**Kick-off: omnidirectional ROS lidar robot car for teaching**

Universities that teach robot navigation want a small indoor car that drives in any direction without first turning. We expect to build 300 a year.

**Fixed course kit**
- Computer: 97 × 103 × 34 mm, four M2.5 holes at 58 × 92 mm, 12 V.
- Depth camera: 165 × 40 × 30 mm, two M3 threads 30 mm apart underneath.
- Lidar: 53 mm across, 31 mm high, three M2.5 threads on a 42 mm circle, with a 47 × 74 mm USB adapter board.

**Targets**
- Carry 3 kg on top.
- Reach 0.8 m/s in any direction, loaded, within 2 s.
- Turn on the spot in a 360 mm practice lane, with the camera at any setting.
- Pass under a 210 mm shelf without payload.
- Keep 15 mm free under the body for mats and cables.
- Weigh under 3 kg empty, so a student can lift it with one hand.
- Run 5 hours of class use on a charge, mostly computing and driving now and then. The supply is 12 V.
- Give the lidar a clear view all round with the camera level.
- Let students aim the camera by hand from 15° up to 80° down. It must stay where it is put.
- Let a teacher cut the drives while the computer keeps running.
- Let a student change the battery without tools.
- Leave M3 holes for the buyer's own equipment.

It runs on dry, smooth indoor floors.

**Cost and means**
Aim for €320 a robot in parts and labour, without the course kit. We are a small-batch sheet-metal and machining shop. Tooling money is €5,000, enough for one modest tool. Two people assemble with hand tools, and there is no welder.

## Design

**What the floor and the load ask of a wheel**

The robot comes out at about 2.4 kg, so with 3 kg aboard it weighs 5.4 kg. Reaching 0.8 m/s in 2 s means 0.4 m/s², which takes 5.4 × 0.4 = 2.2 N plus rolling drag. Students will put the load anywhere. The worst wheel therefore carries a third of the robot and the whole payload: 7.8 + 29.4 ≈ 37 N. I size the drive parts for that.

**Three wheels or four**

Four mecanum wheels also drive in any direction. They need a fourth motor, wheel and motor bridge, and a stiff four-wheeled frame leaves one wheel light on an uneven floor. Three omni wheels at 120° always stand firmly and save a whole drive, which the €320 aim favours. The price is a triangular base that tips sooner.

The gearmotors lie radially, 66 mm long, with their faces 81 mm from the centre. Their rear ends are then 15 mm from the centre, where each motor has 15 × tan 60° = 26 mm of half-width and uses about 18 mm. The wheels' middles come to 112.5 mm from the centre.

**Getting 15 mm under the motors**

The wheels are 60 mm across, so the axle is 30 mm up. The motor's shaft sits 7 mm off the gearbox's centre. With the shaft downward, the bracket's round lower end is 30 + 7 − 20 = 17 mm above the floor. The other way up it would be 3 mm.

The bracket is 2 mm S355, laser cut and bent once, with pressed-in nuts, so one person can hold the drive and put its screws in from above. A 37 N wheel load acts 37.5 mm outside the upright, which gives 1,390 N·mm, or about 63 MPa over the 33 mm of width left at the upper motor screws, against a yield point of 355 MPa.

**Drive force**

The bought 12 V gearmotor gives 0.098 N·m rated at 366 rpm through 30:1. That is 3.27 N at the rim. In the least favourable direction one wheel pulls fully and two at half, without turning the robot, for 1.5 × 3.27 = 4.9 N. After 2.2 N to speed up the robot's mass, 2.7 N, or 5% of the weight, is left for drag and for spinning up the motors' rotors. Rim speed is 1.15 m/s at 12 V.

The wheel overhangs on the gearbox's own bronze bush. From the end of the boss to the outer row is 32.5 mm, so the 6 mm shaft sees 37 × 32.5 = 1,200 N·mm, about 57 MPa. This bending reverses at every turn and the circlip's groove by the boss sharpens it, so the shaft's fatigue has to be worked out from the maker's steel and groove. The bush will wear. An outer bearing would cost another bracket at each wheel, but must be added if the bush doesn't last.

**A wheel that rolls without bumps**

One row of rollers leaves gaps. Two rows of five, 14 mm apart and offset by 36°, all but close the circle. Each roller is 13 mm across and 18 mm long, crowned to the wheel's 30 mm radius. Between its rounded ends the tread covers about 33° of its 36°, and the wheel drops less than 0.01 mm in the gaps.

A moulded wheel body would use up the tooling money. I spend it on the rollers instead, because there are 9,000 a year and rubber must be moulded in any case. The wheel's other pieces are cut from stock or bought, and it is made up like this:

- The star plates are 6 mm 6061, laser cut and then milled. The hole pattern lets one piece serve both rows: turned over, it lands half a pitch round.
- Each natural-rubber tyre is moulded on a turned brass core, which runs on a 2.5 mm steel pin.
- A 1.2 mm inner plate traps the pins in milled seats.
- A turned spacer with a pressed 2 mm dowel sets the rows' distance and angle.
- A turned hub takes the stack on its spigot and locks to the shaft with two M4 set screws.

**Two decks, 50 mm apart**

On one deck, the computer, battery and drive board would take 20,600 mm² before the lidar, camera or payload had a place. I use two 240 mm decks. The battery on its tape needs 43 mm and the computer on its posts 44 mm, so 50 mm pillars leave about 6 mm for the fan's air.

Both decks are 2 mm 5052, laser cut and tumbled. Steel of that thickness would add about 0.84 kg and break the 3 kg limit. An unpierced disc held at the pillars' 114 mm radius would sag about 0.4 mm under 30 N at its centre. The slots add to that, so it needs a test.

The lower deck is notched above each wheel, so a key reaches the hub's set screws from above.

**Lidar above, camera in front**

The lidar stands on 25 mm posts, a platform, 5 mm spacers and a disc. Its lenses begin 172 mm above the floor and the level camera ends at 163 mm, so the view is clear. Posts about 5 mm longer would see over a tilted camera too, but the brief asks for a clear view only with the camera level.

Two bought friction hinges of 0.2 N·m carry the camera on a milled saddle. The camera's 177 g acts at most 29 mm from the axis, which is 0.05 N·m against 0.4 N·m. No clamp is needed.

The lidar's adapter board stands under the platform on a printed PA12 stand. At 300 a year this saves a mould.

**Power and leads**

The bought pack is 11.1 V, 6 Ah. Three stalled motors take 8.4 A. With 2 A for the computer and about 1 A for the 5 V supply, the total is about 11.4 A, only 5% under the 12 A fuse, so the 5 V share must be measured. The pack falls from 12.6 V to 9 V, the least the computer takes, so it must be switched off a little earlier to cover the drop in the leads. A separate latching stop button opens only the motors' supply. Its contact is closed in use, so a pulled plug stops the drives too.

The motor leads run up a 22 mm hole near the lower deck's centre, through a tie, and up a slot to the drive board. The camera's lead has a loose loop for its tilt.

**Order of assembly and service**

1. Build the wheels on the bench.
2. Fit the computer's posts and the three drives to the lower deck, tie the motor leads, then add the computer, wheels and battery.
3. Build the camera, lidar, adapter and stop button onto the upper deck, with its pillars.
4. Plug in the computer while the base is open, then lower the top and screw the pillars from below.
5. Fit the drive board last, over the slots the leads have come through, and plug in the battery.

To change the pack, unplug it, pull its ribbon to part the hook-and-loop strips, and slide it out between two pillars.

**Check against the brief**

- **3 kg payload:** missed. The load is safe only with its centre near the deck's, and nothing keeps it there. The lidar's mount stands there, so the load must lie round it. The gearbox's bush is to be tested under this load. Between two wheels, 3 kg tips the robot beyond about 85 mm from the centre: the robot's own weight acts about 42 mm inside the nearest wheel line, so the load may lie 2.4 × 42 / 3 = 34 mm outside it. The deck reaches 120 mm, so before release a rimmed tray round the lidar's mount must keep the load's centre well inside the tipping line, which braking draws inward, and leave nowhere to set a load beyond it. Its shape has still to be worked out: how far braking and a knock draw the tipping line inward, and whether 3 kg finds room inside it, clear of the camera's lead, the drive board and the stop button. The tray is then to be tested with braking and a knock, and will cost load space and a little weight. Tray and load shade the lidar if together they stand taller than 54 mm.
- **0.8 m/s:** to be tested. It is 1.15 m/s at 12 V, but about 0.86 m/s on a nearly empty 9 V pack, before any loss under load. A loss of 7% makes that a miss, so the motor's speed under load must be worked out and, if need be, driving ended at a higher voltage.
- **Within 2 s:** to be tested. Rated torque covers the robot's mass and leaves 2.7 N for drag and the rotors.
- **360 mm lane:** met. The robot sweeps 270 mm with the camera level and 320 mm with it down.
- **210 mm shelf:** met, 183 mm.
- **15 mm underneath:** met standing empty, 17 mm. Under load the tyres, brackets and deck give a little, which is to be tested.
- **Under 3 kg:** met, about 2.4 kg. Some of the pieces' weights are still estimates, so the first robot will be weighed.
- **5 hours:** 66.6 Wh / 13.3 W = 5.0 h, with the computer in its 7 W mode and no reserve. An ageing pack will fall short, so it needs 3.5 Ah cells instead of 3 Ah, for 77.7 / 13.3 = 5.8 h when new. To be tested.
- **Clear lidar view:** met with the camera level. Between about 19° and 64° down, the camera's back stands in the beam and part of the forward scan is lost.
- **Camera aim:** met, 22° up to 92° down.
- **Drive cut-off:** met by a latching stop button with a 30 mm red head. With a small slide switch on the board, somebody would have to catch a loaded robot to find it. The button stands at the upper deck's left rear edge, open from above, and ends 142 mm above the floor, 30 mm under the lidar's beam. Its middle is at most about 7 mm outside the wheel line, so it would take over 100 N there to tip the empty robot. The head's outer rim is 22 mm outside, where 2.4 × 9.81 × 42 / 22 = 45 N is enough, so a slap on the button is to be tested, with the robot empty and loaded. If it tips, the head must be smaller or stand further in. It opens a transistor and not the supply itself, so it is no rated emergency stop. There is no bumper and no brake. How far a loaded robot then coasts is to be tested.
- **Battery change without tools:** met by layout. The pull of about 20 N is to be tested.
- **M3 holes:** met, in both decks. The tray must repeat those it covers.
- **Course kit:** met. Posts, disc and saddle repeat its 58 × 92 mm, 42 mm and 30 mm hole patterns.
- **€320:** not costed. Three drives instead of four, laser-cut plates, a printed stand and a single mould serve it. Parts and labour must be priced before release.
- **€5,000 tooling:** not costed. The roller mould is the only production mould, and has still to be quoted.

The model doesn't have the rimmed tray: its upper deck is open.

One more point is open: floor contact moves 14 mm between the two rows as a wheel turns, which puts a ripple in the heading. The rate of turn swings by up to 7 / 112.5 = 6% either way. The navigation software has to correct this from the lidar's scan, which is to be tried on the first robot.

design.py (build123d, millimetres) builds the pieces and their assembly, and ends with product, the parts list, where each made piece names the folder of its shop programs. Its other words: bodies: what moves as one, the first standing still; joins: how the copies of a body hold; joints: a tree, each at 0 in the pose drawn; holds_by: the pair that keeps a setting, or hand, or load; flexible: thin and springy; stops: copies that meet at the end of a range; couples: gears, screws, belts and cables; rolls: how it runs on the floor; cables: drawn only; order: each copy with the way it comes from, and how far; show: about six seconds of the product at work; along: threaded on before the wire is fixed; carries: the load of its use; yearly: how many are made in a year; spec: the ratings, loads, sizes and flows of such a product; drives: what moves each axis; tools: tool points with their payload. Part 1 of 3:

FILE: design.py
"""Three-wheel omnidirectional ROS robot with lidar and depth camera.

The robot's own frame has X along the camera's view, Y to its left and Z up.
"""

import math

from build123d import *


HEADING = 150

# Screws; those in metal go in with medium threadlocker
M2_5, M3, M4 = 2.5, 3, 4
PITCH = {M2_5: 0.45, M3: 0.5, M4: 0.7}
CLEAR = {M2_5: 2.9, M3: 3.4}
PAN_HEAD = {M2_5: (5, 2.1), M3: (5.6, 2.4)}  # ISO 7045: across, high
CAP_HEAD = {M2_5: (4.5, 2), M3: (5.5, 2.5)}  # ISO 4762: across, key
TAPPING_D, TAPPING_L, TAPPING_HEAD, TAPPING_PILOT, TAPPING_CLEAR = 2.2, 9.5, (4.2, 1.8), 1.8, 2.6
NUT_FLATS, NUT_H = 5.5, 2.4
CLINCH_BODY, CLINCH_SHANK = (6.3, 1.5), (4.2, 0.9)  # M3 self-clinching nut: across, high

# Decks and pillars
DECK_D, DECK_T = 240, 2
LOWER_Z = 66  # top of the lower deck
PILLAR_D, PILLAR_L = 7, 50
PILLAR_THREAD, PILLAR_DRILL, PILLAR_SINK = 8, 10.5, 3.6
UPPER_Z = LOWER_Z + PILLAR_L + DECK_T
PILLARS = [(x, side * y) for x, y in ((105, 45), (0, 114), (-86, 75)) for side in (1, -1)]
NOTCH_W, NOTCH_FLOOR, NOTCH_R, NOTCH_EDGE_R = 61, 91, 4, 2
CENTRE_HOLE_X, CENTRE_HOLE_D = -10, 22
SPARE_D = 3.2  # holes for the buyer's own equipment
WHEEL_SPARES = [(75, 15), (87, 24.5)]  # to both sides of each axle
LOWER_SPARE_PAIRS = [(-99, 48), (-28, 21), (-2, 17), (83, 8), (2, 105), (35, 109)]
LOWER_SPARES = [(-95, -43), (-96, 38), (-90, 53), (-97, -15), (-90, 11), (-84, -63), (-52, -42), (-58, -10), (-45, -16), (-26, 0), (-11, -78), (-2, -66),
                (-14, -33), (12, -20), (5, -47), (19, 0), (19, 16), (28, 17), (33, 4), (45, -29), (58, -39), (55, 0), (57, 35), (68, 33), (88, 69)]
LOWER_HOLES = [(24, 103, 12), (24, -103, 12), (83, 0, 6)]  # x, y, diameter
LOWER_SLOTS = [(66, 55, 10, 3.2, 60)]  # x, y, length, width, angle
UPPER_SPARE_PAIRS = [(30, 109), (29, 92), (31, 53)]
UPPER_SPARES = [(41, -90), (38, -62), (51, 28), (53, 3), (48, -6), (55, -14), (68, -18), (31, 17), (-7, -22), (-94, -7), (-112, -15), (-112, -2), (18, -85)]
UPPER_HOLES = [(x, side * y, d) for x, y, d in ((-2, 98, 11), (17, 101, 6), (39, 102, 6)) for side in (1, -1)] + [(96, 0, 8)]
BATTERY_SLOT, MOTOR_SLOT = (-74, 40, 24, 10, 0), (-75, 0, 26, 8, 90)
USB_SLOT, CAMERA_SLOT = (-30, -15, 50, 11, 90), (6, -46, 56, 8, 90)
UPPER_SLOTS = [BATTERY_SLOT, (-74, -40, 24, 10, 0), MOTOR_SLOT, USB_SLOT, CAMERA_SLOT, (-45, 18, 22, 6, 90)]
ARC_SLOT_R, ARC_SLOT_W, ARC_SLOT_AT, ARC_SLOT_SPAN = 104.5, 3.5, 55, 18

# Wheels
WHEEL_ANGLES = (0, 120, 240)
WHEEL_R, WHEEL_TRACK, WHEEL_PHASE = 30, 112.5, 4.5  # track: from the robot's centre to the wheel's middle
ROW_PITCH, ROLLERS = 14, 5
PLATE_D, PLATE_T, PLATE_BORE, PLATE_EDGE = 57, 6, 12, 0.5
POCKET_W, POCKET_GAP, POCKET_R, ARM_R = 20, 0.6, 0.5, 0.5
BOLT_CIRCLE, BOLT_HOLES, WHEEL_SCREWS, WHEEL_SCREW_L = 21.5, 6, 3, 25
ARM_CIRCLE, ARM_SCREW_L = 45, 5  # all screws enter from behind and end under the flat face
# The inner plate lies sunk in the wheel plate's back and keeps the pins in their seats
RECESS_D, INNER_T, INNER_PLAY = 54, 1.2, 0.2
# One dowel, pressed into the spacer, enters both wheel plates and sets the rows half a pitch apart
DOWEL_D, DOWEL_L, DOWEL_ANGLE, DOWEL_CLEAR, DOWEL_DEPTH = 2, 14, 90, 2.1, 2
ROLLER_D, ROLLER_L, ROLLER_EDGE = 13, 18, 0.5
ROLLER_AT = WHEEL_R - ROLLER_D / 2
CORE_D, CORE_L, CORE_BORE, WAIST_D, WAIST_L = 5, 19.6, 2.6, 4.2, 10  # greased on its pin; its ends take the thrust, with 0.4 of play
CORE_EDGE, PIN_D, PIN_L = 0.3, 2.5, 24
SEAT_W, SEAT_L = 2.6, 26
RECESS_DEPTH = (PLATE_T - PIN_D) / 2
SPACER_D, SPACER_L = 27, ROW_PITCH - PIN_D - 2 * INNER_T
HUB_D, HUB_L, FLANGE_D, FLANGE_T = 16, 9, 28, 5.5
SPIGOT_D, SPIGOT_L, SPIGOT_BORE = 11.9, 18, 9
SET_SCREW_AT, SET_SCREW_L, SET_SCREW_ANGLES = 5, 5, (90, 0)  # the first bears on the shaft's flat
EDGE = 0.4  # lead-in on turned ends and bores
WHEEL_BACK = WHEEL_TRACK - ROW_PITCH / 2 - PLATE_T / 2  # where the flange seats
HUB_AT = WHEEL_BACK - FLANGE_T - HUB_L

# Gearmotor of the 37 mm class: six M3 on a 31 mm circle, 12 mm boss 7 mm off centre, 6 mm D shaft
MOTOR_FACE = 81  # from the robot's centre
GEARBOX_D, GEARBOX_L, SHAFT_OFFSET = 37, 23, 7
FACE_CIRCLE, FACE_SCREWS, FACE_THREAD = 31, 6, 3.5
BOSS_D, BOSS_L = 12, 6
SHAFT_D, SHAFT_PLAY, SHAFT_L, SHAFT_FLAT, FLAT_L = 6, 0.03, 21, 2.5, 12
CAN_D, CAN_L, CAP_D, CAP_L, MOTOR_L = 33, 31, 35, 20, 66
FRONT_PLATE, REAR_PLATE, SLEEVE, CAN_WALL, BUSH_D, GEAR_PIN, ROTOR_SHAFT = 4, 2.5, 0.8, 1.2, 8, 2, 2.3
STAGES = [(0.35, 12, 36), (0.35, 12, 40), (0.4, 12, 36)]  # module, pinion's and wheel's teeth, 30:1 in all
STAGE_Z, GEAR_W, SECOND_GEAR_ANGLE = (-18, -13.5, -9), 4, 25
ARMATURE_D, MAGNET_L, ENCODER_Z = 22, 20, -57
BRACKET_W, BRACKET_T, BRACKET_R, BRACKET_BACK, BOSS_HOLE = 40, 2, 2, 37, 12.5
BRACKET_HOLES = [(r, side * 15) for r in (43, 67) for side in (1, -1)]
BRACKET_WINDOW_AT, BRACKET_WINDOW = 55, 22  # leaves one of the deck's spare holes free, at the front wheel
MOTOR_DROP = LOWER_Z - DECK_T - WHEEL_R - SHAFT_OFFSET  # the gearbox's axis under the deck

# Lidar and its mount
LIDAR_X, LIDAR_D, LIDAR_FLAT, LIDAR_BASE, LIDAR_BODY, HOOD_D, HOOD_H = 14.5, 53, 23.5, 5, 18, 35.5, 13
HOOD_FOOT, LIDAR_SEAM_Z, PORT_RECESS = (37.5, 1.2), 2.5, (21, 1.5)  # across and high; height; wide and deep
LIDAR_WALL, LIDAR_AXLE, LIDAR_BEARING, LIDAR_TABLE_Z = 1.5, 3, 7, 13
LIDAR_CIRCLE, LIDAR_SCREWS, LIDAR_THREAD = 42, 3, 4.5
MOUNT_T, DISC_D, PLATFORM_EAR = 2, 82, 3.8
LIDAR_POST_L, LIDAR_POST_FLATS, LIDAR_POST_PITCH = 25, 4.6, (59, 68)
LIDAR_POST_DEPTH = 8
DISC_SPACER_L, DISC_SPACER_STUD, DISC_SPACER_DEPTH, DISC_SPACER_R, DISC_SPACER_ANGLES = 5, 6, 3.5, 36, (30, 150, 210, 330)
DISC_SLOT_R, DISC_SLOT_W, DISC_SLOT_SPAN = 30, 4, 96
DISC_HOLE, PLATFORM_HOLE = 20, 50
PLATFORM_Z = UPPER_Z + LIDAR_POST_L
DISC_Z = PLATFORM_Z + MOUNT_T + DISC_SPACER_L
LIDAR_POSTS = [(sx * LIDAR_POST_PITCH[0] / 2, sy * LIDAR_POST_PITCH[1] / 2) for sx in (1, -1) for sy in (1, -1)]
ADAPTER_X, ADAPTER_SIZE = 17, (47, 74, 2)
# Parts under the adapter's board: x, y, height
ADAPTER_CHIP, ADAPTER_COIL, ADAPTER_HOUSING = ((10, 20), (27, 35), 2), ((-1, 9), (16, 25), 8), ((-23.5, -19), (-37, -20), 9)
HOUSING_SEAM_Y, LIDAR_SOCKET_Y, MICRO_SOCKET_X, LIDAR_SOCKET = -30, -26, -9, (8, 0, 5, 3.5)
STAND_H, STAND_POST_D, STAND_HOLES = 16.5, 4.5, [(0, 9), (0, -20)]
FOOT_X, FOOT_Y, FOOT_T, FOOT_R = (-9.5, 10.5), (-24, 12), 1.5, 1
STAND_STEP, STAND_RIB, RIB_EDGE = ((1.5, 9.5), (2, 11.5), 5), ((-9, -4), (-24, 11), 7.5), 0.5  # x, y, height
STAND_EAR_AT, STAND_EAR_D = (-11.5, -8), 7
GUARD_X, GUARD_W = -4.5, 4.5  # the foot runs on as a strip, which keeps the leads off the slot's edge
GUARD_BOSS_AT, GUARD_BOSS_H = (-3.5, -68), 8.5

# Depth camera on two friction hinges
CAMERA_L, CAMERA_H, CAMERA_DEPTH, CAMERA_EDGE, CAMERA_BEZEL, CAMERA_RECESS = 165, 30, 40, 1.2, 3, 1.5
CAMERA_WALL, CAMERA_THREAD, CAMERA_BOARD_X, CAMERA_FRAME = 2, 6, -14, (120, 4)
LENSES, LENS_D, MICROPHONE_Y, SENSOR_AT = (-37.5, 12.5, 37.5), 13.5, 61, (-24.5, 4.8)  # the first is the projector's
BEZEL_SEAM, SEAM = 1.5, 0.3  # from the camera's outline; a seam's width and depth
VENT_L, VENT_H, VENT_T, CAMERA_SCREW_Y, CAMERA_OUTLET_D, CAMERA_OUTLET_Z = 36, 4, 1, 75, 10, -3
TILT_X, TILT_Z = 103, UPPER_Z + 5
TILT_RANGE = (-22, 92)  # the hinges have no stops: the camera tips back to the lidar's platform, and forward until it looks at the floor
BARREL_D, BARREL_Y, BARREL_L, BARREL_SEAM, HINGE_PIN, HINGE_END = 8, 26.5, 10, 2, 3.5, 40
LEAF_L, LEAF_T, LEAF_SCREWS = 28, 2, (-12, -22)
COLLAR_D, LEAF_THREAD = 4.4, 3  # drawn collars lengthen the leaf's threads
TANG_W, TANG_T, TANG_Y, TANG_SCREWS = 6, 2, 11, (14.5, 21.5)
SADDLE_W, SADDLE_BAR, SADDLE_TOP, SADDLE_CORNER, SADDLE_EDGE = 50, 9, 10, 2, 0.8
SADDLE_L, SADDLE_T, SADDLE_SCREW, SADDLE_THREAD, SADDLE_DRILL = 30, 3, (-16, 15), 5.5, 7

# Drive board, with the Raspberry Pi's outline and 58 x 49 hole pattern
BOARD_AT, BOARD_SIZE, BOARD_T, BOARD_CORNER, BOARD_HOLE = (-77.5, -6.5), (56, 85), 1.6, 1.5, 2.7
BOARD_POST_L, BOARD_POST_FLATS = 12, 4
BOARD_HOLES = [(side * 24.5, v) for v in (19, -39) for side in (1, -1)]
PIN_TAIL, TAIL_PLAY = 3, 0.25  # under the board's face, and in its holes
MODULE_Z, SOCKET_H, HEADER_PITCH, HEADER_PIN = 11, 8.5, 2.54, 0.64
# Parts with pins: place, turn, pins, pitch, hole
BOARD_PARTS = {
    "J1": (13, 38.5, 0, 2, 5, 1.3),  # battery terminal
    "J2": (-20.5, 32, 90, 6, 2, 0.8),  # CAN and serial
    "J3": (-20.5, 7, 90, 6, 2, 0.8),  # wheel 2
    "J4": (-20.5, -10, 90, 6, 2, 0.8),  # wheel 1
    "J5": (-20.5, -27, 90, 6, 2, 0.8),  # wheel 3
    "J7": (21, -26, -90, 2, 3.96, 1.7),  # computer's supply, JST VH
    "J9": (-2, -39.5, 0, 12, HEADER_PITCH, 1),  # expansion and debug
    "J10": (-13, 33.5, 0, 2, 2.5, 0.9),  # 5 V outlet on the underside
    "J11": (-12.5, 19.5, 90, 6, HEADER_PITCH, 1),  # Bluetooth module
    "J12": (22, -7.5, 90, 6, HEADER_PITCH, 1),  # display
    "SW1": (23.3, 38.5, 0, 3, 2.5, 0.9),  # main switch
}
POWER_POST = 1.14  # the square posts of a JST VH socket
DATA_SOCKET_AT, STOP_SOCKET_AT = (23.3, 8, -90), (-12.8, 36.5, 0)  # surface mounted
# Stop button beside the board, almost over a wheel. Thread and body: across, and down from the deck's top; head: across, from and to above it
STOP_AT, STOP_LEAD_HOLE, STOP_SOCKET = (-60, 82), (-90.3, 54, 8), (6.5, 0, 5, 3.6)
STOP_HOLE, STOP_THREAD, STOP_BODY, STOP_FLANGE, STOP_HEAD = 16.2, (16, 10), (15, 30), (20, 3), (30, 12, 24)
STOP_NUT, STOP_OUTLET = (20, 3), 26  # across and high; the lead's depth under the deck's top
# USB-A socket for the gamepad's receiver, to the standard's land pattern: VBUS, D-, D+ and ground, and the shell's two stakes
GAMEPAD_SOCKET_AT = (0, 29.5, 0)
USB_A_PINS, USB_A_HOLE = [(x, 0) for x in (3.5, 1, -1, -3.5)], 0.92
USB_A_STAKES, USB_A_STAKE_HOLE = [(side * 6.57, 2.71) for side in (1, -1)], 2.3
# Plugs: nose wide, high, long, its keying chamfer; grip wide, high, long
PLUGS = {"motor": (13.5, 4.2, 5.5, 0.8, 15, 5, 3.5), "lidar": (6, 2.2, 4, 0.5, 7, 3, 2), "power": (7, 5.6, 6, 1, 8, 7, 5), "battery": (9, 4, 6, 1, 10.2, 5.2, 8),
         "usb a": (12, 4.5, 11, 0.2, 15, 7.5, 16), "stop": (4.5, 2.6, 4, 0.5, 5.5, 3.2, 2), "micro": (6.9, 1.8, 4.4, 0.7, 10, 5.5, 10)}  # XT30, USB-A and micro-B to their standards
PLUG_GRIP = 0.03  # the contact springs give so much
JACK_D, JACK_L, JACK_GRIP = 5.5, 9, (9, 14)  # 5.5 mm barrel plug
WAFER = (15.5, 1.5, 7.5, 6)  # six-way socket: wide, behind and before its pins, high

# Computer and battery, both square to the rear left axle
COMPUTER_AT, COMPUTER_POST_L, COMPUTER_POST_FLATS, COMPUTER_PITCH = (-32, -40), 10, 5, (58, 92)
COMPUTER_X, COMPUTER_W, COMPUTER_BASE = (-46, 51), 103, 7
SINK_X, SINK_Y, SINK_Z, SINK_FINS = (-31, 8), (-32, 26), (17, 22, 34), 9
USB_STACKS, USB_LEVELS, JACK_AT = (-24, -6), (12, 21), (-43, 12.5)
BATTERY_AT, BATTERY_SIZE, BATTERY_SEAM = (0, 70), (94, 62, 41), 22
BATTERY_WALL, HOLDER_L, PROTECTION_BOARD = 1.5, 8, (50, 22, 3)
TAPE, TAPE_X = (15, 30, 2), 32  # two strips of hook-and-loop, which a pull of about 20 N on the ribbon parts
RIBBON_W, RIBBON_T, RIBBON_STUCK, RIBBON_TAB, RIBBON_ANGLE, RIBBON_BEND = 20, 0.4, 40, 30, 65, 3
CELL_D, CELL_L, CELL_PITCH = 18.4, 65, 18.8  # six 18650 cells
BATTERY_SOCKET, BATTERY_SOCKET_AT = (12, 0, 8, 7), (-16, 26)  # in the pack's rear end
CHARGE_AT, CHARGE_BODY, CHARGE_FLANGE, CHARGE_PIN = (36, 30), (8, 11), (10, 1), 2.1  # 5.5 x 2.1 socket for the 12.6 V charger, facing outward

# Brass standoffs: thread, across flats, length, depth of thread, and the stud if there is one
POSTS = {"Lidar post": (M3, LIDAR_POST_FLATS, LIDAR_POST_L, LIDAR_POST_DEPTH), "Disc spacer": (M3, NUT_FLATS, DISC_SPACER_L, DISC_SPACER_DEPTH, DISC_SPACER_STUD),
         "Board post": (M2_5, BOARD_POST_FLATS, BOARD_POST_L, BOARD_POST_L / 2), "Computer post": (M2_5, COMPUTER_POST_FLATS, COMPUTER_POST_L, COMPUTER_POST_L / 2)}

# Cable runs: heights, and the lanes to the right of the computer. The leads keep clear of the slots' tumbled edges.
TIE_W, TIE_T, TIE_HEAD, TIE_HOLE, TIE_PITCH, BUNDLE = 2.5, 1, (5, 4.7, 3.6), 3.5, 10, 3
MOTOR_TIE = (-48, 0, 90)  # x, y, angle of its two holes in the lower deck
BATTERY_TIE, CAMERA_TIE = (-72, 27, 0), (CAMERA_SLOT[0], -82, 0)  # in the upper deck
UNDER_LOWER, OVER_LOWER, UNDER_UPPER, OVER_UPPER = LOWER_Z - 8.5, LOWER_Z + BUNDLE / 2, UPPER_Z - DECK_T - BUNDLE / 2, UPPER_Z + 6
POWER_LANE, USB_LANE, CAMERA_LANE, BATTERY_LANE, POWER_Z, BATTERY_Z = 42, 45, 49, 66, 105, 106
CAMERA_TURN, CAMERA_LOOP = 60.5, [(54, -26), (54, -99)]  # slack for the whole tilt
OVER_BATTERY, CAMERA_DIVE, CAMERA_DROP, MICRO_RUN = 112.5, (-70, -52), -26, (-58, -14)  # down the camera's slot and back under the upper deck
LIDAR_LANE = -22  # over the disc and down behind the platform
BATTERY_WIRE = 2.3  # AWG 18 silicone

UP = (Align.CENTER, Align.CENTER, Align.MIN)
DOWN = (Align.CENTER, Align.CENTER, Align.MAX)
CUT = Mode.SUBTRACT


def polar(radius, angle):
    return radius * math.cos(math.radians(angle)), radius * math.sin(math.radians(angle))


def turned(x, y, angle):
    c, s = polar(1, angle)
    return x * c - y * s, x * s + y * c


def pairs(points):
    return [(x, side * y) for x, y in points for side in (1, -1)]


def block(x, y, z, mode=Mode.ADD):
    """A box between limits, in the part being built."""
    with Locations((x[0], y[0], z[0])):
        Box(x[1] - x[0], y[1] - y[0], z[1] - z[0], align=Align.MIN, mode=mode)


def drum(d, z0, z1, at=((0, 0),), mode=Mode.ADD):
    """Upright cylinders between two heights, in the part being built."""
    with Locations(*[(x, y, z0) for x, y in at]):
        Cylinder(d / 2, z1 - z0, align=UP, mode=mode)


def rims(part, level):
    return part.edges().filter_by(GeomType.CIRCLE).filter_by(lambda e: abs(e.bounding_box().min.Z - level) + e.bounding_box().size.Z < 1e-4)


BOARD_POSTS = [(BOARD_AT[0] + u, BOARD_AT[1] + v) for u, v in BOARD_HOLES]
COMPUTER_HOLES = [(sx * COMPUTER_PITCH[0] / 2, sy * COMPUTER_PITCH[1] / 2) for sx in (1, -1) for sy in (1, -1)]
COMPUTER_POSTS = [turned(COMPUTER_AT[0] + x, COMPUTER_AT[1] + y, -HEADING) for x, y in COMPUTER_HOLES]
HINGE_HOLES = pairs([(TILT_X + x, BARREL_Y + BARREL_L / 2) for x in LEAF_SCREWS])
FOOT_HOLES = [*STAND_HOLES, GUARD_BOSS_AT]
DISC_SPACERS = [polar(DISC_SPACER_R, a) for a in DISC_SPACER_ANGLES]
LIDAR_HOLES = [polar(LIDAR_CIRCLE / 2, 360 / LIDAR_SCREWS * k) for k in range(LIDAR_SCREWS)]
FACE_HOLES = [(x, SHAFT_OFFSET + y) for x, y in (polar(FACE_CIRCLE / 2, 360 / FACE_SCREWS * k) for k in range(FACE_SCREWS))]
BOLT_SPOTS = [polar(BOLT_CIRCLE / 2, 360 / BOLT_HOLES * k) for k in range(BOLT_HOLES)]
PLAIN_BOLTS, WHEEL_BOLTS = BOLT_SPOTS[::2], BOLT_SPOTS[1::2]  # clear and tapped in turn: the inner row, turned over, lets the screws pass
DOWEL_AT = polar(BOLT_CIRCLE / 2, DOWEL_ANGLE)
ARM_ANGLES = [360 / ROLLERS * k for k in range(ROLLERS)]
ARM_HOLES = [polar(ARM_CIRCLE / 2, a) for a in ARM_ANGLES]
POCKET_ANGLES = [a + 180 / ROLLERS for a in ARM_ANGLES]


# ---------------------------------------------------------------- chassis

def cut_openings(holes, slots):
    for x, y, d in holes:
        with Locations((x, y)):
            Circle(d / 2, mode=CUT)
    for x, y, length, width, angle in slots:
        with Locations((x, y)):
            SlotOverall(length, width, rotation=angle, mode=CUT)


def cut_tie_holes(*ties):
    for x, y, angle in ties:
        with Locations((x, y)):
            with PolarLocations(TIE_PITCH / 2, 2, angle):
                Circle(TIE_HOLE / 2, mode=CUT)


def make_lower_deck():
    with BuildPart() as deck:
        with BuildSketch() as plan:
            Circle(DECK_D / 2)
            with PolarLocations(NOTCH_FLOOR, len(WHEEL_ANGLES)):
                Rectangle(DECK_D / 2, NOTCH_W, align=(Align.MIN, Align.CENTER), mode=CUT)
            corners = [v for v in plan.vertices() if math.hypot(v.X, v.Y) < DECK_D / 2 - 1]
            horns = [v for v in plan.vertices() if math.hypot(v.X, v.Y) > DECK_D / 2 - 1]
            fillet(horns, NOTCH_EDGE_R)
            fillet([v for v in plan.vertices() if any(v.distance(c) < 0.01 for c in corners)], NOTCH_R)
            with Locations(*PILLARS, *[turned(*p, a) for a in WHEEL_ANGLES for p in BRACKET_HOLES]):
                Circle(CLEAR[M3] / 2, mode=CUT)
            with Locations(*COMPUTER_POSTS):
                Circle(CLEAR[M2_5] / 2, mode=CUT)
            with Locations(*LOWER_SPARES, *pairs(LOWER_SPARE_PAIRS), *[turned(*p, a) for a in WHEEL_ANGLES for p in pairs(WHEEL_SPARES)]):
                Circle(SPARE_D / 2, mode=CUT)
            cut_tie_holes(MOTOR_TIE)
            cut_openings([(CENTRE_HOLE_X, 0, CENTRE_HOLE_D), *LOWER_HOLES], LOWER_SLOTS)
        extrude(amount=DECK_T)
    return deck.part


def arc_slot(radius, width, middle, span):
    with BuildSketch() as slot:
        ends = [polar(radius, middle + side * span / 2) for side in (1, -1)]
        with BuildLine():
            for r in (radius - width / 2, radius + width / 2):
                CenterArc((0, 0), r, middle - span / 2, span)
            CenterArc(ends[0], width / 2, middle + span / 2, 180)
            CenterArc(ends[1], width / 2, middle - span / 2 + 180, 180)
        make_face()
    return slot.sketch


def make_upper_deck():
    arcs = [arc_slot(ARC_SLOT_R, ARC_SLOT_W, side * ARC_SLOT_AT, ARC_SLOT_SPAN) for side in (1, -1)]
    with BuildPart() as deck:
        with BuildSketch():
            Circle(DECK_D / 2)
            with Locations(*PILLARS, *HINGE_HOLES, *[(LIDAR_X + x, y) for x, y in LIDAR_POSTS]):
                Circle(CLEAR[M3] / 2, mode=CUT)
            with Locations(*[(ADAPTER_X + x, y) for x, y in FOOT_HOLES]):
                Circle(TAPPING_CLEAR / 2, mode=CUT)
            with Locations(*BOARD_POSTS):
                Circle(CLEAR[M2_5] / 2, mode=CUT)
            with Locations(*UPPER_SPARES, *pairs(UPPER_SPARE_PAIRS)):
                Circle(SPARE_D / 2, mode=CUT)
            cut_tie_holes(BATTERY_TIE, CAMERA_TIE)
            cut_openings([*UPPER_HOLES, (*STOP_AT, STOP_HOLE), STOP_LEAD_HOLE], UPPER_SLOTS)
            add(arcs, mode=CUT)
        extrude(amount=DECK_T)
    return deck.part


def make_pillar():
    with BuildPart() as pillar:
        drum(PILLAR_D, 0, PILLAR_L)
        chamfer(pillar.edges().filter_by(GeomType.CIRCLE), EDGE)
        for end, way in ((0, 1), (PILLAR_L, -1)):
            with Locations(Plane((0, 0, end), z_dir=(0, 0, way))):
                Cylinder(M3 / 2, PILLAR_THREAD, align=UP, mode=CUT)
                Cylinder((M3 - PITCH[M3]) / 2, PILLAR_DRILL, align=UP, mode=CUT)
                Cone(PILLAR_SINK / 2, 0, PILLAR_SINK / 2, align=UP, mode=CUT)
    return pillar.part


def make_motor_bracket():
    """The flange's top lies on z = 0, the gearbox seats on x = 0."""
    back, outer = BRACKET_BACK - MOTOR_FACE, BRACKET_R + BRACKET_T
    with BuildPart() as bracket:
        with BuildSketch(Plane.XZ) as section:
            Polygon((back, 0), (back, -BRACKET_T), (0, -BRACKET_T), (0, -MOTOR_DROP), (BRACKET_T, -MOTOR_DROP), (BRACKET_T, 0), align=None)
            fillet(section.vertices().sort_by_distance((0, -BRACKET_T, 0))[0], BRACKET_R)
            fillet(section.vertices().sort_by_distance((BRACKET_T, 0, 0))[0], outer)
        extrude(amount=BRACKET_W / 2, both=True)
        fillet(bracket.edges().filter_by(Axis.Z).group_by(Axis.X)[0], outer)
        with BuildSketch(Plane.YZ):
            with Locations((0, -MOTOR_DROP)):
                Circle(BRACKET_W / 2)
        extrude(amount=BRACKET_T)
        with BuildSketch(Plane.YZ.shift_origin((0, 0, -MOTOR_DROP - SHAFT_OFFSET))):
            Circle(BOSS_HOLE / 2)
            with Locations(*FACE_HOLES):
                Circle(CLEAR[M3] / 2)
        extrude(amount=BRACKET_T, mode=CUT)
        drum(CLINCH_SHANK[0], -BRACKET_T, 0, [(r - MOTOR_FACE, y) for r, y in BRACKET_HOLES], CUT)  # for clinch nuts
        drum(BRACKET_WINDOW, -BRACKET_T, 0, [(BRACKET_WINDOW_AT - MOTOR_FACE, 0)], CUT)
    return bracket.part


# ---------------------------------------------------------------- wheels

def crown(along):
    """A roller's radius so far from its middle: its crown lies on the wheel's circle."""
    return math.sqrt(WHEEL_R**2 - along**2) - ROLLER_AT


def star(inset=0, across=PLATE_D):
    """Five arms between the rollers' pockets."""
    half = POCKET_W / 2 + inset
    with BuildSketch() as pocket:
        with BuildLine():
            floor = ThreePointArc(*[(ROLLER_AT - crown(y) - POCKET_GAP - inset, y) for y in (half, 0, -half)])
            Polyline(floor @ 1, (across, -half), (across, half), floor @ 0)
        make_face()
        fillet(pocket.vertices().group_by(Axis.X)[0], POCKET_R)
    with BuildSketch() as outline:
        Circle(across / 2)
        with PolarLocations(0, ROLLERS, POCKET_ANGLES[0]):
            add(pocket.sketch, mode=CUT)
        fillet([v for v in outline.vertices() if math.hypot(v.X, v.Y) > across / 2 - 0.01 and abs(v.Y) > 0.01], ARM_R)
    return outline.sketch


def make_wheel_plate():
    """A row's star, in one piece. The pins' axes lie in z = 0, its flat face looks along +z."""
    outline, face, floor = star(), PLATE_T / 2, -PIN_D / 2
    with BuildPart() as plate:
        drum(PLATE_D, -face, face)
        chamfer(plate.edges().filter_by(GeomType.CIRCLE), PLATE_EDGE)
        extrude(outline, amount=face, both=True, mode=Mode.INTERSECT)
        drum(PLATE_BORE, -face, face, mode=CUT)
        drum(CLEAR[M2_5], -face, face, PLAIN_BOLTS, CUT)
        drum(M2_5, -face, face, WHEEL_BOLTS + ARM_HOLES, CUT)
        with Locations(*[(x, y, face) for x, y in WHEEL_BOLTS]):  # countersunk to the size of the clear holes
            Cone(0, CLEAR[M2_5] / 2, CLEAR[M2_5] / 2, align=DOWN, mode=CUT)
        drum(RECESS_D, -face, floor, mode=CUT)
        with BuildSketch(Plane.XY.offset(-face)):  # the pins' seats, open to the back
            with PolarLocations(ROLLER_AT, ROLLERS, POCKET_ANGLES[0]):
                SlotOverall(SEAT_L, SEAT_W, rotation=90)
        extrude(amount=RECESS_DEPTH + PIN_D, mode=CUT)
        drum(DOWEL_CLEAR, floor, floor + DOWEL_DEPTH, [DOWEL_AT], CUT)
    return plate.part


def make_inner_plate():
    outline = star(INNER_PLAY, RECESS_D - 2 * INNER_PLAY)
    with BuildPart() as plate:
        with BuildSketch():
            add(outline)
            Circle(PLATE_BORE / 2 + INNER_PLAY, mode=CUT)
            with Locations(*BOLT_SPOTS, *ARM_HOLES):
                Circle(CLEAR[M2_5] / 2, mode=CUT)
            with Locations(DOWEL_AT):
                Circle(DOWEL_D / 2 + INNER_PLAY, mode=CUT)
        extrude(amount=INNER_T)
    return plate.part


def make_row_spacer():
    with BuildPart() as spacer:
        drum(SPACER_D, 0, SPACER_L)
        drum(PLATE_BORE, 0, SPACER_L, mode=CUT)
        chamfer(spacer.edges().filter_by(GeomType.CIRCLE), EDGE)
        drum(CLEAR[M2_5], 0, SPACER_L, BOLT_SPOTS, CUT)
        drum(DOWEL_D, 0, SPACER_L, [DOWEL_AT], CUT)  # H7 for the m6 dowel
    return spacer.part


def make_wheel_hub():
    seat = HUB_L + FLANGE_T
    with BuildPart() as hub:
        drum(HUB_D, 0, HUB_L)
        drum(FLANGE_D, HUB_L, seat)
        drum(SPIGOT_D, seat, seat + SPIGOT_L)
        chamfer([rims(hub, z).sort_by(SortBy.RADIUS)[-1] for z in (0, HUB_L, seat, seat + SPIGOT_L)], EDGE)
        drum(SHAFT_D, 0, seat, mode=CUT)  # for the gearmotor's 6 mm D shaft
        drum(SPIGOT_BORE, seat, seat + SPIGOT_L, mode=CUT)
        chamfer(rims(hub, 0).sort_by(SortBy.RADIUS)[0], EDGE)
        drum(CLEAR[M2_5], HUB_L, seat, WHEEL_BOLTS, CUT)
        for angle in SET_SCREW_ANGLES:
            with Locations(Plane((0, 0, SET_SCREW_AT), z_dir=(*polar(1, angle), 0))):
                Cylinder(M4 / 2, HUB_D, align=UP, mode=CUT)
    return hub.part


def roller_core(bored=True):
    with BuildPart() as core:
        drum(CORE_D, -CORE_L / 2, CORE_L / 2)
        chamfer(core.edges().filter_by(GeomType.CIRCLE), CORE_EDGE)
        drum(CORE_D + 1, -WAIST_L / 2, WAIST_L / 2, mode=CUT)  # the waist keys the rubber
        drum(WAIST_D, -WAIST_L / 2, WAIST_L / 2)
        if bored:
            drum(CORE_BORE, -CORE_L / 2, CORE_L / 2, mode=CUT)
    return core.part


def make_roller_core():
    return roller_core()


def roller_barrel():
    with BuildPart() as barrel:
        with BuildSketch(Plane.XZ) as section:
            with BuildLine():
                tread = ThreePointArc(*[(crown(z), z) for z in (-ROLLER_L / 2, 0, ROLLER_L / 2)])
                Polyline(tread @ 1, (0, ROLLER_L / 2), (0, -ROLLER_L / 2), tread @ 0)
            make_face()
            fillet(section.vertices().group_by(Axis.X)[-1], ROLLER_EDGE)
        revolve(axis=Axis.Z)
    return barrel.part


def make_roller_tyre():
    barrel, core = roller_barrel(), roller_core(bored=False)
    with BuildPart() as tyre:
        add(barrel)
        add(core, mode=CUT)
    return tyre.part


# ---------------------------------------------------------------- gearmotor, a bought unit: the shaft's axis is z, the gearbox's face z = 0

def pitch_circle(stage, wheel):
    module, *teeth = STAGES[stage]
    return module * teeth[wheel]


def gear_axes():
    """Where the rotor and the first and second cluster gears stand."""
    a, b, c = [(pitch_circle(s, 0) + pitch_circle(s, 1)) / 2 for s in range(3)]
    second = polar(c, SECOND_GEAR_ANGLE)
    dx, dy = second[0], second[1] - SHAFT_OFFSET
    span = math.hypot(dx, dy)
    x, y = polar(a, math.degrees(math.atan2(dy, dx) + math.acos((a * a + span * span - b * b) / (2 * a * span))))
    return (0, SHAFT_OFFSET), (x, SHAFT_OFFSET + y), second


ROTOR_AXIS, *CLUSTER_AXES = gear_axes()
CAN_END = -GEARBOX_L - CAN_L
RUN = 0.04  # play in the unit's plain bearings


def make_gearbox_case():
    middle, floor = [ROTOR_AXIS], REAR_PLATE - GEARBOX_L
    with BuildPart() as case:
        drum(GEARBOX_D, -GEARBOX_L, 0, middle)
        chamfer(case.edges().filter_by(GeomType.CIRCLE), 0.6)
        drum(GEARBOX_D + 1, -FRONT_PLATE + 1, -FRONT_PLATE + 1.6, middle, CUT)  # seam between front plate and sleeve
        drum(GEARBOX_D - SLEEVE, -FRONT_PLATE + 1, -FRONT_PLATE + 1.6, middle)
        drum(GEARBOX_D - 2 * SLEEVE, floor, -FRONT_PLATE, middle, CUT)
        drum(BOSS_D, 0, BOSS_L)
        drum(BUSH_D, -FRONT_PLATE, BOSS_L, mode=CUT)
        drum(BUSH_D, -GEARBOX_L, floor, middle, CUT)
        drum(M3, -FACE_THREAD, 0, FACE_HOLES, CUT)
        drum(2 * GEAR_PIN, floor, -FRONT_PLATE, CLUSTER_AXES)  # shouldered pins
        for stage, axis in enumerate(CLUSTER_AXES):
            z0, z1 = STAGE_Z[stage] - 0.1, STAGE_Z[stage + 1] + GEAR_W + 0.1
            drum(2 * GEAR_PIN, z0, z1, [axis], CUT)
            drum(GEAR_PIN, z0, z1, [axis])
    return case.part


def make_output_bush():
    with BuildPart() as bush:
        drum(BUSH_D, -FRONT_PLATE - 0.9, BOSS_L)
        drum(SHAFT_D + RUN / 4, -FRONT_PLATE - 0.9, BOSS_L, mode=CUT)
    return bush.part


def make_output_shaft():
    with BuildPart() as shaft:
        drum(SHAFT_D - SHAFT_PLAY, STAGE_Z[2], SHAFT_L)
        chamfer(rims(shaft, SHAFT_L), 0.5)
        drum(pitch_circle(2, 1) - 0.1, STAGE_Z[2], STAGE_Z[2] + GEAR_W)  # output gear at its pitch circle
        drum(BUSH_D + 1, BOSS_L + 0.1, BOSS_L + 0.7)  # circlip
        block((-SHAFT_D, SHAFT_D), (SHAFT_FLAT, SHAFT_D), (SHAFT_L - FLAT_L, SHAFT_L), CUT)
    return shaft.part


def make_cluster_gear(stage):
    z0, z1 = STAGE_Z[stage], STAGE_Z[stage + 1] + GEAR_W
    with BuildPart() as gear:
        drum(pitch_circle(stage, 1) - 0.1, z0, z0 + GEAR_W)  # wheel and pinion at their pitch circles
        drum(pitch_circle(stage + 1, 0) - 0.1, z0, z1)
        drum(GEAR_PIN + RUN, z0, z1, mode=CUT)
    return gear.part


def make_motor_can():
    """On the rotor's axis, with its two bush housings."""
    with BuildPart() as can:
        drum(CAN_D, CAN_END, -GEARBOX_L)
        fillet(rims(can, -GEARBOX_L), 1.5)
        drum(CAN_D - 2 * CAN_WALL, CAN_END + CAN_WALL, -GEARBOX_L - CAN_WALL, mode=CUT)
        drum(BUSH_D, -GEARBOX_L, REAR_PLATE - GEARBOX_L)
        drum(BUSH_D, CAN_END - 1.4, CAN_END)
        drum(ROTOR_SHAFT + RUN, CAN_END - 2, 0, mode=CUT)
    return can.part


def make_motor_magnet():
    with BuildPart() as magnet:
        with Locations((0, 0, -GEARBOX_L - 3)):
            Cylinder(CAN_D / 2 - CAN_WALL, MAGNET_L, 130, align=None, rotation=(180, 0, 0))
        drum(ARMATURE_D + 1, CAN_END, 0, mode=CUT)
    return magnet.part


def make_motor_rotor():
    front = -GEARBOX_L - 5
    with BuildPart() as rotor:
        drum(ROTOR_SHAFT, ENCODER_Z - 4, STAGE_Z[0])
        drum(pitch_circle(0, 0) - 0.1, REAR_PLATE - GEARBOX_L + 0.1, STAGE_Z[0] + GEAR_W)  # pinion
        drum(ARMATURE_D, front - 15, front)  # laminations
        drum(ARMATURE_D - 5, front - 18, front + 3)  # windings
        drum(7, CAN_END + CAN_WALL + 0.1, front - 18)  # commutator
        drum(10, ENCODER_Z - 4, ENCODER_Z - 1)  # the encoder's code wheel
    return rotor.part


def make_encoder_board():
    with BuildPart() as board:
        drum(CAN_D - 1, ENCODER_Z, CAN_END - 1.4)
        drum(ROTOR_SHAFT + 2, ENCODER_Z, CAN_END, mode=CUT)
        block((6, 10), (-3, 3), (ENCODER_Z - 3, ENCODER_Z))  # two-channel sensor
    return board.part


def make_encoder_cap():
    front = CAP_L - MOTOR_L
    with BuildPart() as cap:
        drum(CAP_D, -MOTOR_L, front)
        fillet(rims(cap, -MOTOR_L), 1.5)
        drum(CAP_D + 1, front - 3, front)  # collar
        block((-CAP_D / 2 - 3, CAP_D / 2 + 3), (-1.5, 1.5), (front - 3, front))  # lugs to pull it off by
        drum(CAN_D, 1.2 - MOTOR_L, front, mode=CUT)
        block((-CAP_D, 0), (-WAFER[0] / 2, WAFER[0] / 2), (ENCODER_Z - WAFER[3], ENCODER_Z), CUT)
    return cap.part


# ---------------------------------------------------------------- plugs and sockets: the mouth looks along +y

def nose(kind, tight=0):
    wide, high, long, key = PLUGS[kind][:4]
    with BuildPart() as tip:
        with BuildSketch(Plane.XZ) as section:
            Rectangle(wide + tight, high + tight)
            chamfer(section.vertices().group_by(Axis.Y)[0], key)
        extrude(amount=long)
    return tip.part


def make_plug(kind):
    wide, high, long = PLUGS[kind][4:]
    tip = nose(kind, PLUG_GRIP)
    with BuildPart() as plug:
        block((-wide / 2, wide / 2), (0, long), (-high / 2, high / 2))
        fillet(plug.edges().filter_by(Axis.Y), high / 5)
        add(tip)
    return plug.part


def make_barrel_plug():
    with BuildPart() as plug:
        with BuildSketch(Plane.XZ):
            Circle(JACK_GRIP[0] / 2)
        extrude(amount=-JACK_GRIP[1])
        fillet(plug.edges().group_by(Axis.Y)[-1], 2)
        with BuildSketch(Plane.XZ):
            Circle((JACK_D + PLUG_GRIP) / 2)
        extrude(amount=JACK_L)
    return plug.part


def pin_row(ref):
    count, pitch = BOARD_PARTS[ref][3:5]
    return [(pitch * (k - (count - 1) / 2), 0) for k in range(count)]


def tails(ref):
    drum(BOARD_PARTS[ref][5] - TAIL_PLAY, -PIN_TAIL, 0, pin_row(ref))


def socket(kind, wide, behind, before, high, ref=None):
    mouth = Pos(0, before, high / 2) * nose(kind)
    with BuildPart() as body:
        block((-wide / 2, wide / 2), (-behind, before), (0, high))
        add(mouth, mode=CUT)
        if ref:
            tails(ref)
    return body.part


POWER_SOCKET, DATA_SOCKET, GAMEPAD_SOCKET, OUTLET_SOCKET = (8.6, 2, 7, 7.6), (7.5, 0, 5, 2.8), (13.4, 1, 13, 6.5), (8.6, 1.5, 9, 4.5)


def make_motor_socket():
    return socket("motor", *WAFER, "J3")


def make_can_socket():
    housing, (_, behind, before, high) = make_motor_socket(), WAFER
    with BuildPart() as body:
        add(housing)
        with Locations(*[(x, -behind, high / 2) for x, _ in pin_row("J2")]):  # contacts
            Box(0.5, behind + before - 1, 0.5, align=(Align.CENTER, Align.MIN, Align.CENTER))
        block((-4, 4), (before - 2.5, before), (high - 1, high), CUT)  # for the plug's ribs
    return body.part


def make_encoder_socket():
    return socket("motor", *WAFER)


def make_power_socket():
    housing = socket("power", *POWER_SOCKET)
    with BuildPart() as body:
        add(housing)
        with Locations(*pin_row("J7")):
            Box(POWER_POST, POWER_POST, PIN_TAIL, align=DOWN)
    return body.part


def make_data_socket():
    return socket("micro", *DATA_SOCKET)


def make_gamepad_socket():
    shell, (wide, _, before, high) = socket("usb a", *GAMEPAD_SOCKET), GAMEPAD_SOCKET
    with BuildPart() as body:
        add(shell)
        block((-5.5, 5.5), (0, before - 0.4), (high / 2, high / 2 + 1.8))  # tongue
        for side in (1, -1):  # the shell's spring fingers
            with Locations((side * 3, before - 5, high)):
                Box(2.2, 7, 0.3, align=DOWN, mode=CUT)
                Box(1.4, 6.2, 0.3, align=DOWN)
        drum(USB_A_HOLE - TAIL_PLAY, -PIN_TAIL, 0, USB_A_PINS)
        with Locations(*USB_A_STAKES):
            Box(wide - 2 * USB_A_STAKES[0][0], USB_A_STAKE_HOLE - 2 * TAIL_PLAY, PIN_TAIL, align=DOWN)
    return body.part


def make_outlet_socket():
    return socket("lidar", *OUTLET_SOCKET, "J10")


# ---------------------------------------------------------------- drive board

def board_spots(place, points):
    u, v, angle = place[:3]
    return [(u + x, v + y) for x, y in (turned(*p, angle) for p in points)]


def board_pins(ref):
    return board_spots(BOARD_PARTS[ref], pin_row(ref))


def make_drive_board():
    with BuildPart() as board:
        with BuildSketch():
            RectangleRounded(*BOARD_SIZE, BOARD_CORNER)
            with Locations(*BOARD_HOLES):
                Circle(BOARD_HOLE / 2, mode=CUT)
            for ref, part in BOARD_PARTS.items():
                with Locations(*board_pins(ref)):
                    Circle(part[5] / 2, mode=CUT)
            for points, hole in ((USB_A_PINS, USB_A_HOLE), (USB_A_STAKES, USB_A_STAKE_HOLE)):
                with Locations(*board_spots(GAMEPAD_SOCKET_AT, points)):
                    Circle(hole / 2, mode=CUT)
        extrude(amount=BOARD_T)
    return board.part


TERMINAL, TERMINAL_WIRE_Z, TERMINAL_SEAT, TERMINAL_THREAD = (10, 3.6, 4, 10), 3, 8, 3.6


def make_terminal_block():
    wide, behind, before, high = TERMINAL
    with BuildPart() as body:
        block((-wide / 2, wide / 2), (-behind, before), (0, 0.6 * high))
        with BuildSketch():  # a rounded tower to each screw
            with Locations(*[(x, (before - behind) / 2) for x, _ in pin_row("J1")]):
                RectangleRounded(wide / 2, behind + before, 1.8)
        extrude(amount=high)
        drum(3.8, TERMINAL_SEAT, high, pin_row("J1"), CUT)  # screw wells
        drum(M2_5, TERMINAL_WIRE_Z, TERMINAL_SEAT, pin_row("J1"), CUT)
        for x, _ in pin_row("J1"):
            block((x - 1.7, x + 1.7), (-1, before), (TERMINAL_WIRE_Z - 1.4, TERMINAL_WIRE_Z + 1.9), CUT)
        tails("J1")
    return body.part


def make_terminal_screw():
    with BuildPart() as screw:
        drum(3.6, TERMINAL_SEAT, TERMINAL[3] - 0.5)
        drum(M2_5, TERMINAL_SEAT - TERMINAL_THREAD, TERMINAL_SEAT)
        block((-2, 2), (-0.3, 0.3), (TERMINAL[3] - 1.2, TERMINAL[3]), CUT)
    return screw.part


MAIN_SWITCH = (9, 7, 6.5)


def make_main_switch():
    with BuildPart() as body:
        Box(*MAIN_SWITCH, align=UP)
        tails("SW1")
    return body.part


def make_stop_socket():
    return socket("stop", *STOP_SOCKET)


def make_stop_button():
    """The deck's top is z = 0. The ring nut comes on from below."""
    with BuildPart() as body:
        drum(STOP_BODY[0], -STOP_BODY[1], STOP_HEAD[1])
        drum(STOP_THREAD[0], -STOP_THREAD[1], 0)
        drum(STOP_HOLE, -DECK_T, 0)  # centres it in the deck
        drum(STOP_FLANGE[0], 0, STOP_FLANGE[1])
    return body.part


def make_stop_head():
    across, z0, z1 = STOP_HEAD
    with BuildPart() as head:
        drum(across, z0, z1)
        fillet(rims(head, z1), 3)
    return head.part


def make_stop_nut():
    across, high = STOP_NUT
    with BuildPart() as nut:
        drum(across, -DECK_T - high, -DECK_T)
        drum(STOP_THREAD[0], -DECK_T - high, -DECK_T, mode=CUT)
    return nut.part


def make_slider(long, wide, high):
    with BuildPart() as slider:
        Box(long, wide, high / 2, align=UP)
        Box(long / 3, wide, high, align=UP)
    return slider.part


def header_strip(ref, z0, z1):
    half = len(pin_row(ref)) * HEADER_PITCH / 2
    block((-half, half), (-1.25, 1.25), (z0, z1))


def square_pins(ref, z0, z1, mode=Mode.ADD):
    side = HEADER_PIN - (PLUG_GRIP if mode == CUT else 0)
    with Locations(*[(x, y, z0) for x, y in pin_row(ref)]):
        Box(side, side, z1 - z0, align=UP, mode=mode)


def make_header_strip():
    with BuildPart() as strip:
        header_strip("J9", 0, 2.5)
        square_pins("J9", 0, 2.5, CUT)
    return strip.part


def make_header_pin():
    with BuildPart() as pin:
        with Locations((0, 0, -PIN_TAIL)):
            Box(HEADER_PIN, HEADER_PIN, PIN_TAIL + SOCKET_H, align=UP)
    return pin.part


def make_module_socket():
    with BuildPart() as strip:
        header_strip("J11", 0, SOCKET_H)
        square_pins("J11", 2, SOCKET_H, CUT)
        tails("J11")
    return strip.part


def module(x, y, thick):
    """A small board on a six-pin header, standing in its socket."""
    with BuildPart() as body:
        block(x, y, (MODULE_Z, MODULE_Z + thick))
        header_strip("J11", SOCKET_H, MODULE_Z)
        square_pins("J11", 2.5, MODULE_Z + thick + 0.6)
    return body.part


def make_bluetooth_module():
    return module((-9.5, 9.5), (-28, 2), 2.6)

def make_display_board():
    blank = module((-14, 14), (-1.5, 26.5), 1.4)
    with BuildPart() as board:
        add(blank)
        drum(2, MODULE_Z, MODULE_Z + 2, [(side * 11.8, y) for y in (0.7, 24.5) for side in (1, -1)], CUT)
        block((-7, 7), (24, 26.5), (MODULE_Z, MODULE_Z + 2), CUT)  # the glass's ribbon folds through here
    return board.part


def make_display_glass():
    with BuildPart() as glass:
        block((-13.4, 13.4), (3, 22.3), (MODULE_Z + 1.4, MODULE_Z + 3))
    return glass.part


# ---------------------------------------------------------------- lidar

def make_lidar_platform():
    with BuildPart() as plate:
        with BuildSketch():
            Circle(DISC_D / 2)
            RectangleRounded(*[p + 2 * PLATFORM_EAR for p in LIDAR_POST_PITCH], PLATFORM_EAR)
            Circle(PLATFORM_HOLE / 2, mode=CUT)
            with Locations(*LIDAR_POSTS, *DISC_SPACERS):
                Circle(CLEAR[M3] / 2, mode=CUT)
        extrude(amount=MOUNT_T)
    return plate.part


def make_lidar_disc():
    slots = [arc_slot(DISC_SLOT_R, DISC_SLOT_W, 360 / LIDAR_SCREWS * k, DISC_SLOT_SPAN) for k in range(LIDAR_SCREWS)]
    with BuildPart() as disc:
        with BuildSketch():
            Circle(DISC_D / 2)
            Circle(DISC_HOLE / 2, mode=CUT)
            add(slots, mode=CUT)
            with Locations(*DISC_SPACERS):
                Circle(CLEAR[M3] / 2, mode=CUT)
            with Locations(*LIDAR_HOLES):
                Circle(CLEAR[M2_5] / 2, mode=CUT)
        extrude(amount=MOUNT_T)
    return disc.part


LIDAR_PORT = Pos(PORT_RECESS[1] - LIDAR_FLAT, 0, LIDAR_BASE / 2) * Rot(0, 0, 90)
STATOR_D, STATOR_Z = 16, (7.5, 11.5)


def lidar_outline(z0, z1, inset=0, mode=Mode.ADD):
    with BuildSketch(Plane.XY.offset(z0)) as outline:
        Circle(LIDAR_D / 2 - inset)
        with Locations((inset - LIDAR_FLAT, 0)):
            Rectangle(LIDAR_D, LIDAR_D, align=(Align.MAX, Align.CENTER), mode=CUT)
    extrude(outline.sketch, amount=z1 - z0, mode=mode)


def make_lidar_base():
    mouth = LIDAR_PORT * nose("lidar")
    with BuildPart() as base:
        lidar_outline(0, LIDAR_BASE)
        chamfer(base.edges().group_by(Axis.Z)[-1], 0.4)
        lidar_outline(LIDAR_SEAM_Z, LIDAR_SEAM_Z + SEAM, mode=CUT)  # seam of the bottom cover
        lidar_outline(LIDAR_SEAM_Z, LIDAR_SEAM_Z + SEAM, SEAM)
        block((-LIDAR_FLAT, PORT_RECESS[1] - LIDAR_FLAT), (-PORT_RECESS[0] / 2, PORT_RECESS[0] / 2), (0.6, LIDAR_BASE), CUT)
        drum(LIDAR_BEARING, LIDAR_BASE, STATOR_Z[1])
        drum(LIDAR_AXLE + 1, LIDAR_BASE, LIDAR_TABLE_Z)
        drum(LIDAR_AXLE, LIDAR_BASE, LIDAR_TABLE_Z + 6.4)
        drum(M2_5, 0, LIDAR_THREAD, LIDAR_HOLES, CUT)
        add(mouth, mode=CUT)
    return base.part


def make_lidar_housing():
    with BuildPart() as housing:
        lidar_outline(LIDAR_BASE, LIDAR_BODY)
        fillet(housing.edges().group_by(Axis.Z)[-1], 0.6)
        lidar_outline(LIDAR_BASE, LIDAR_BODY - LIDAR_WALL, LIDAR_WALL, CUT)
        drum(HOOD_D - 2 * LIDAR_WALL, LIDAR_BASE, LIDAR_BODY, mode=CUT)
    return housing.part


def make_lidar_hood():
    top = LIDAR_BODY + HOOD_H
    with BuildPart() as hood:
        with Locations((0, 0, LIDAR_BODY)):
            Cone(HOOD_D / 2 + 0.3, HOOD_D / 2, HOOD_H, align=UP)
        fillet(rims(hood, top), 0.7)
        drum(HOOD_FOOT[0], LIDAR_BODY, LIDAR_BODY + HOOD_FOOT[1])
        chamfer(rims(hood, LIDAR_BODY + HOOD_FOOT[1]).sort_by(SortBy.RADIUS)[-1], 0.5)
        drum(HOOD_D - 2 * LIDAR_WALL, LIDAR_BODY, top - LIDAR_WALL, mode=CUT)
    return hood.part


def make_lidar_board():
    with BuildPart() as board:
        drum(LIDAR_CIRCLE, LIDAR_BASE, LIDAR_BASE + 1)
        drum(LIDAR_BEARING, LIDAR_BASE, LIDAR_BASE + 1, mode=CUT)
    return board.part


def make_lidar_stator():
    with BuildPart() as stator:
        drum(STATOR_D, *STATOR_Z)
        drum(LIDAR_BEARING, *STATOR_Z, mode=CUT)
    return stator.part


def make_lidar_bearing():
    """Size 683."""
    with BuildPart() as bearing:
        drum(LIDAR_BEARING, 0, 3)
        drum(LIDAR_AXLE + RUN, 0, 3, mode=CUT)
    return bearing.part


def make_lidar_rotor():
    table, eye = LIDAR_TABLE_Z, LIDAR_BODY + HOOD_H / 2 - 0.5
    with BuildPart() as rotor:
        drum(STATOR_D + 5, STATOR_Z[0], table)  # magnet bell
        drum(STATOR_D + 0.8, STATOR_Z[0], table, mode=CUT)
        drum(HOOD_D - 5, table, table + 1.5)
        drum(LIDAR_BEARING + 3, table, table + 7)
        block((-9, 10), (-9.5, 9.5), (table + 6.5, eye + 4.5))  # ranging head
        drum(LIDAR_BEARING, table, table + 6.5, mode=CUT)
        with BuildSketch(Plane.YZ.offset(10)):
            with Locations((-4.5, eye), (4.5, eye)):  # the laser's and the receiver's lens
                Circle(3.8)
        extrude(amount=2)
    return rotor.part


def make_adapter_stand():
    with BuildPart() as stand:
        with BuildSketch() as foot:
            with Locations((FOOT_X[0], FOOT_Y[0])):
                RectangleRounded(FOOT_X[1] - FOOT_X[0], FOOT_Y[1] - FOOT_Y[0], FOOT_R, align=Align.MIN)
            with Locations(STAND_EAR_AT):
                Circle(STAND_EAR_D / 2)
            with Locations((GUARD_X, GUARD_BOSS_AT[1] / 2)):
                SlotCenterToCenter(-GUARD_BOSS_AT[1], GUARD_W, rotation=90)
        extrude(amount=FOOT_T)
        for x, y, high in (STAND_STEP, STAND_RIB):
            block(x, y, (0, high))
            chamfer(stand.edges().filter_by_position(Axis.Z, high, high), RIB_EDGE)
        drum(STAND_POST_D, 0, STAND_H, STAND_HOLES)
        drum(STAND_POST_D, 0, GUARD_BOSS_H, [GUARD_BOSS_AT])
        drum(TAPPING_PILOT, 0, STAND_H, FOOT_HOLES, CUT)  # the posts take a tapping screw from each end
    return stand.part


LIDAR_SOCKET_AT = Pos(LIDAR_SOCKET[2] - ADAPTER_SIZE[0] / 2, LIDAR_SOCKET_Y, ADAPTER_SIZE[2]) * Rot(0, 0, 90)
MICRO_SOCKET_AT = Pos(MICRO_SOCKET_X, DATA_SOCKET[2] - ADAPTER_SIZE[1] / 2, 0) * Rot(180, 0, 0)


def make_adapter_board():
    """Its underside is z = 0. The lidar's socket stands on it, the other parts hang from it."""
    lidar_socket = LIDAR_SOCKET_AT * socket("lidar", *LIDAR_SOCKET)
    (x0, x1), _, deep = ADAPTER_HOUSING
    with BuildPart() as board:
        Box(*ADAPTER_SIZE, align=UP)
        chamfer(board.edges().filter_by(Axis.Z).group_by(Axis.Y)[-1], 1)
        drum(TAPPING_CLEAR, 0, ADAPTER_SIZE[2], STAND_HOLES, CUT)
        for x, y, high in (ADAPTER_CHIP, ADAPTER_COIL, ADAPTER_HOUSING):
            block(x, y, (-high, 0))
            chamfer(board.edges().filter_by_position(Axis.Z, -high, -high), 0.4)
        block((x0, x0 + SEAM), (HOUSING_SEAM_Y - SEAM, HOUSING_SEAM_Y), (-deep, 0), CUT)
        add(lidar_socket)
    return board.part


def make_adapter_shield():
    """The shell of its USB socket."""
    return MICRO_SOCKET_AT * make_data_socket()


# ---------------------------------------------------------------- camera: the middle of its front is the origin, it looks along +x

CAMERA_OFFSET = (SADDLE_BAR / 2, 0, SADDLE_TOP + CAMERA_H / 2)  # from the tilt axis
CAMERA_HOLES = pairs([(SADDLE_SCREW[0] - CAMERA_OFFSET[0], SADDLE_SCREW[1])])
WINDOW_X = -CAMERA_RECESS - CAMERA_WALL


def camera_section(x0, x1, inset, mode=Mode.ADD):
    with BuildSketch(Plane.YZ.offset(x0)) as section:
        SlotOverall(CAMERA_L - 2 * inset, CAMERA_H - 2 * inset)
    extrude(section.sketch, amount=x1 - x0, mode=mode)
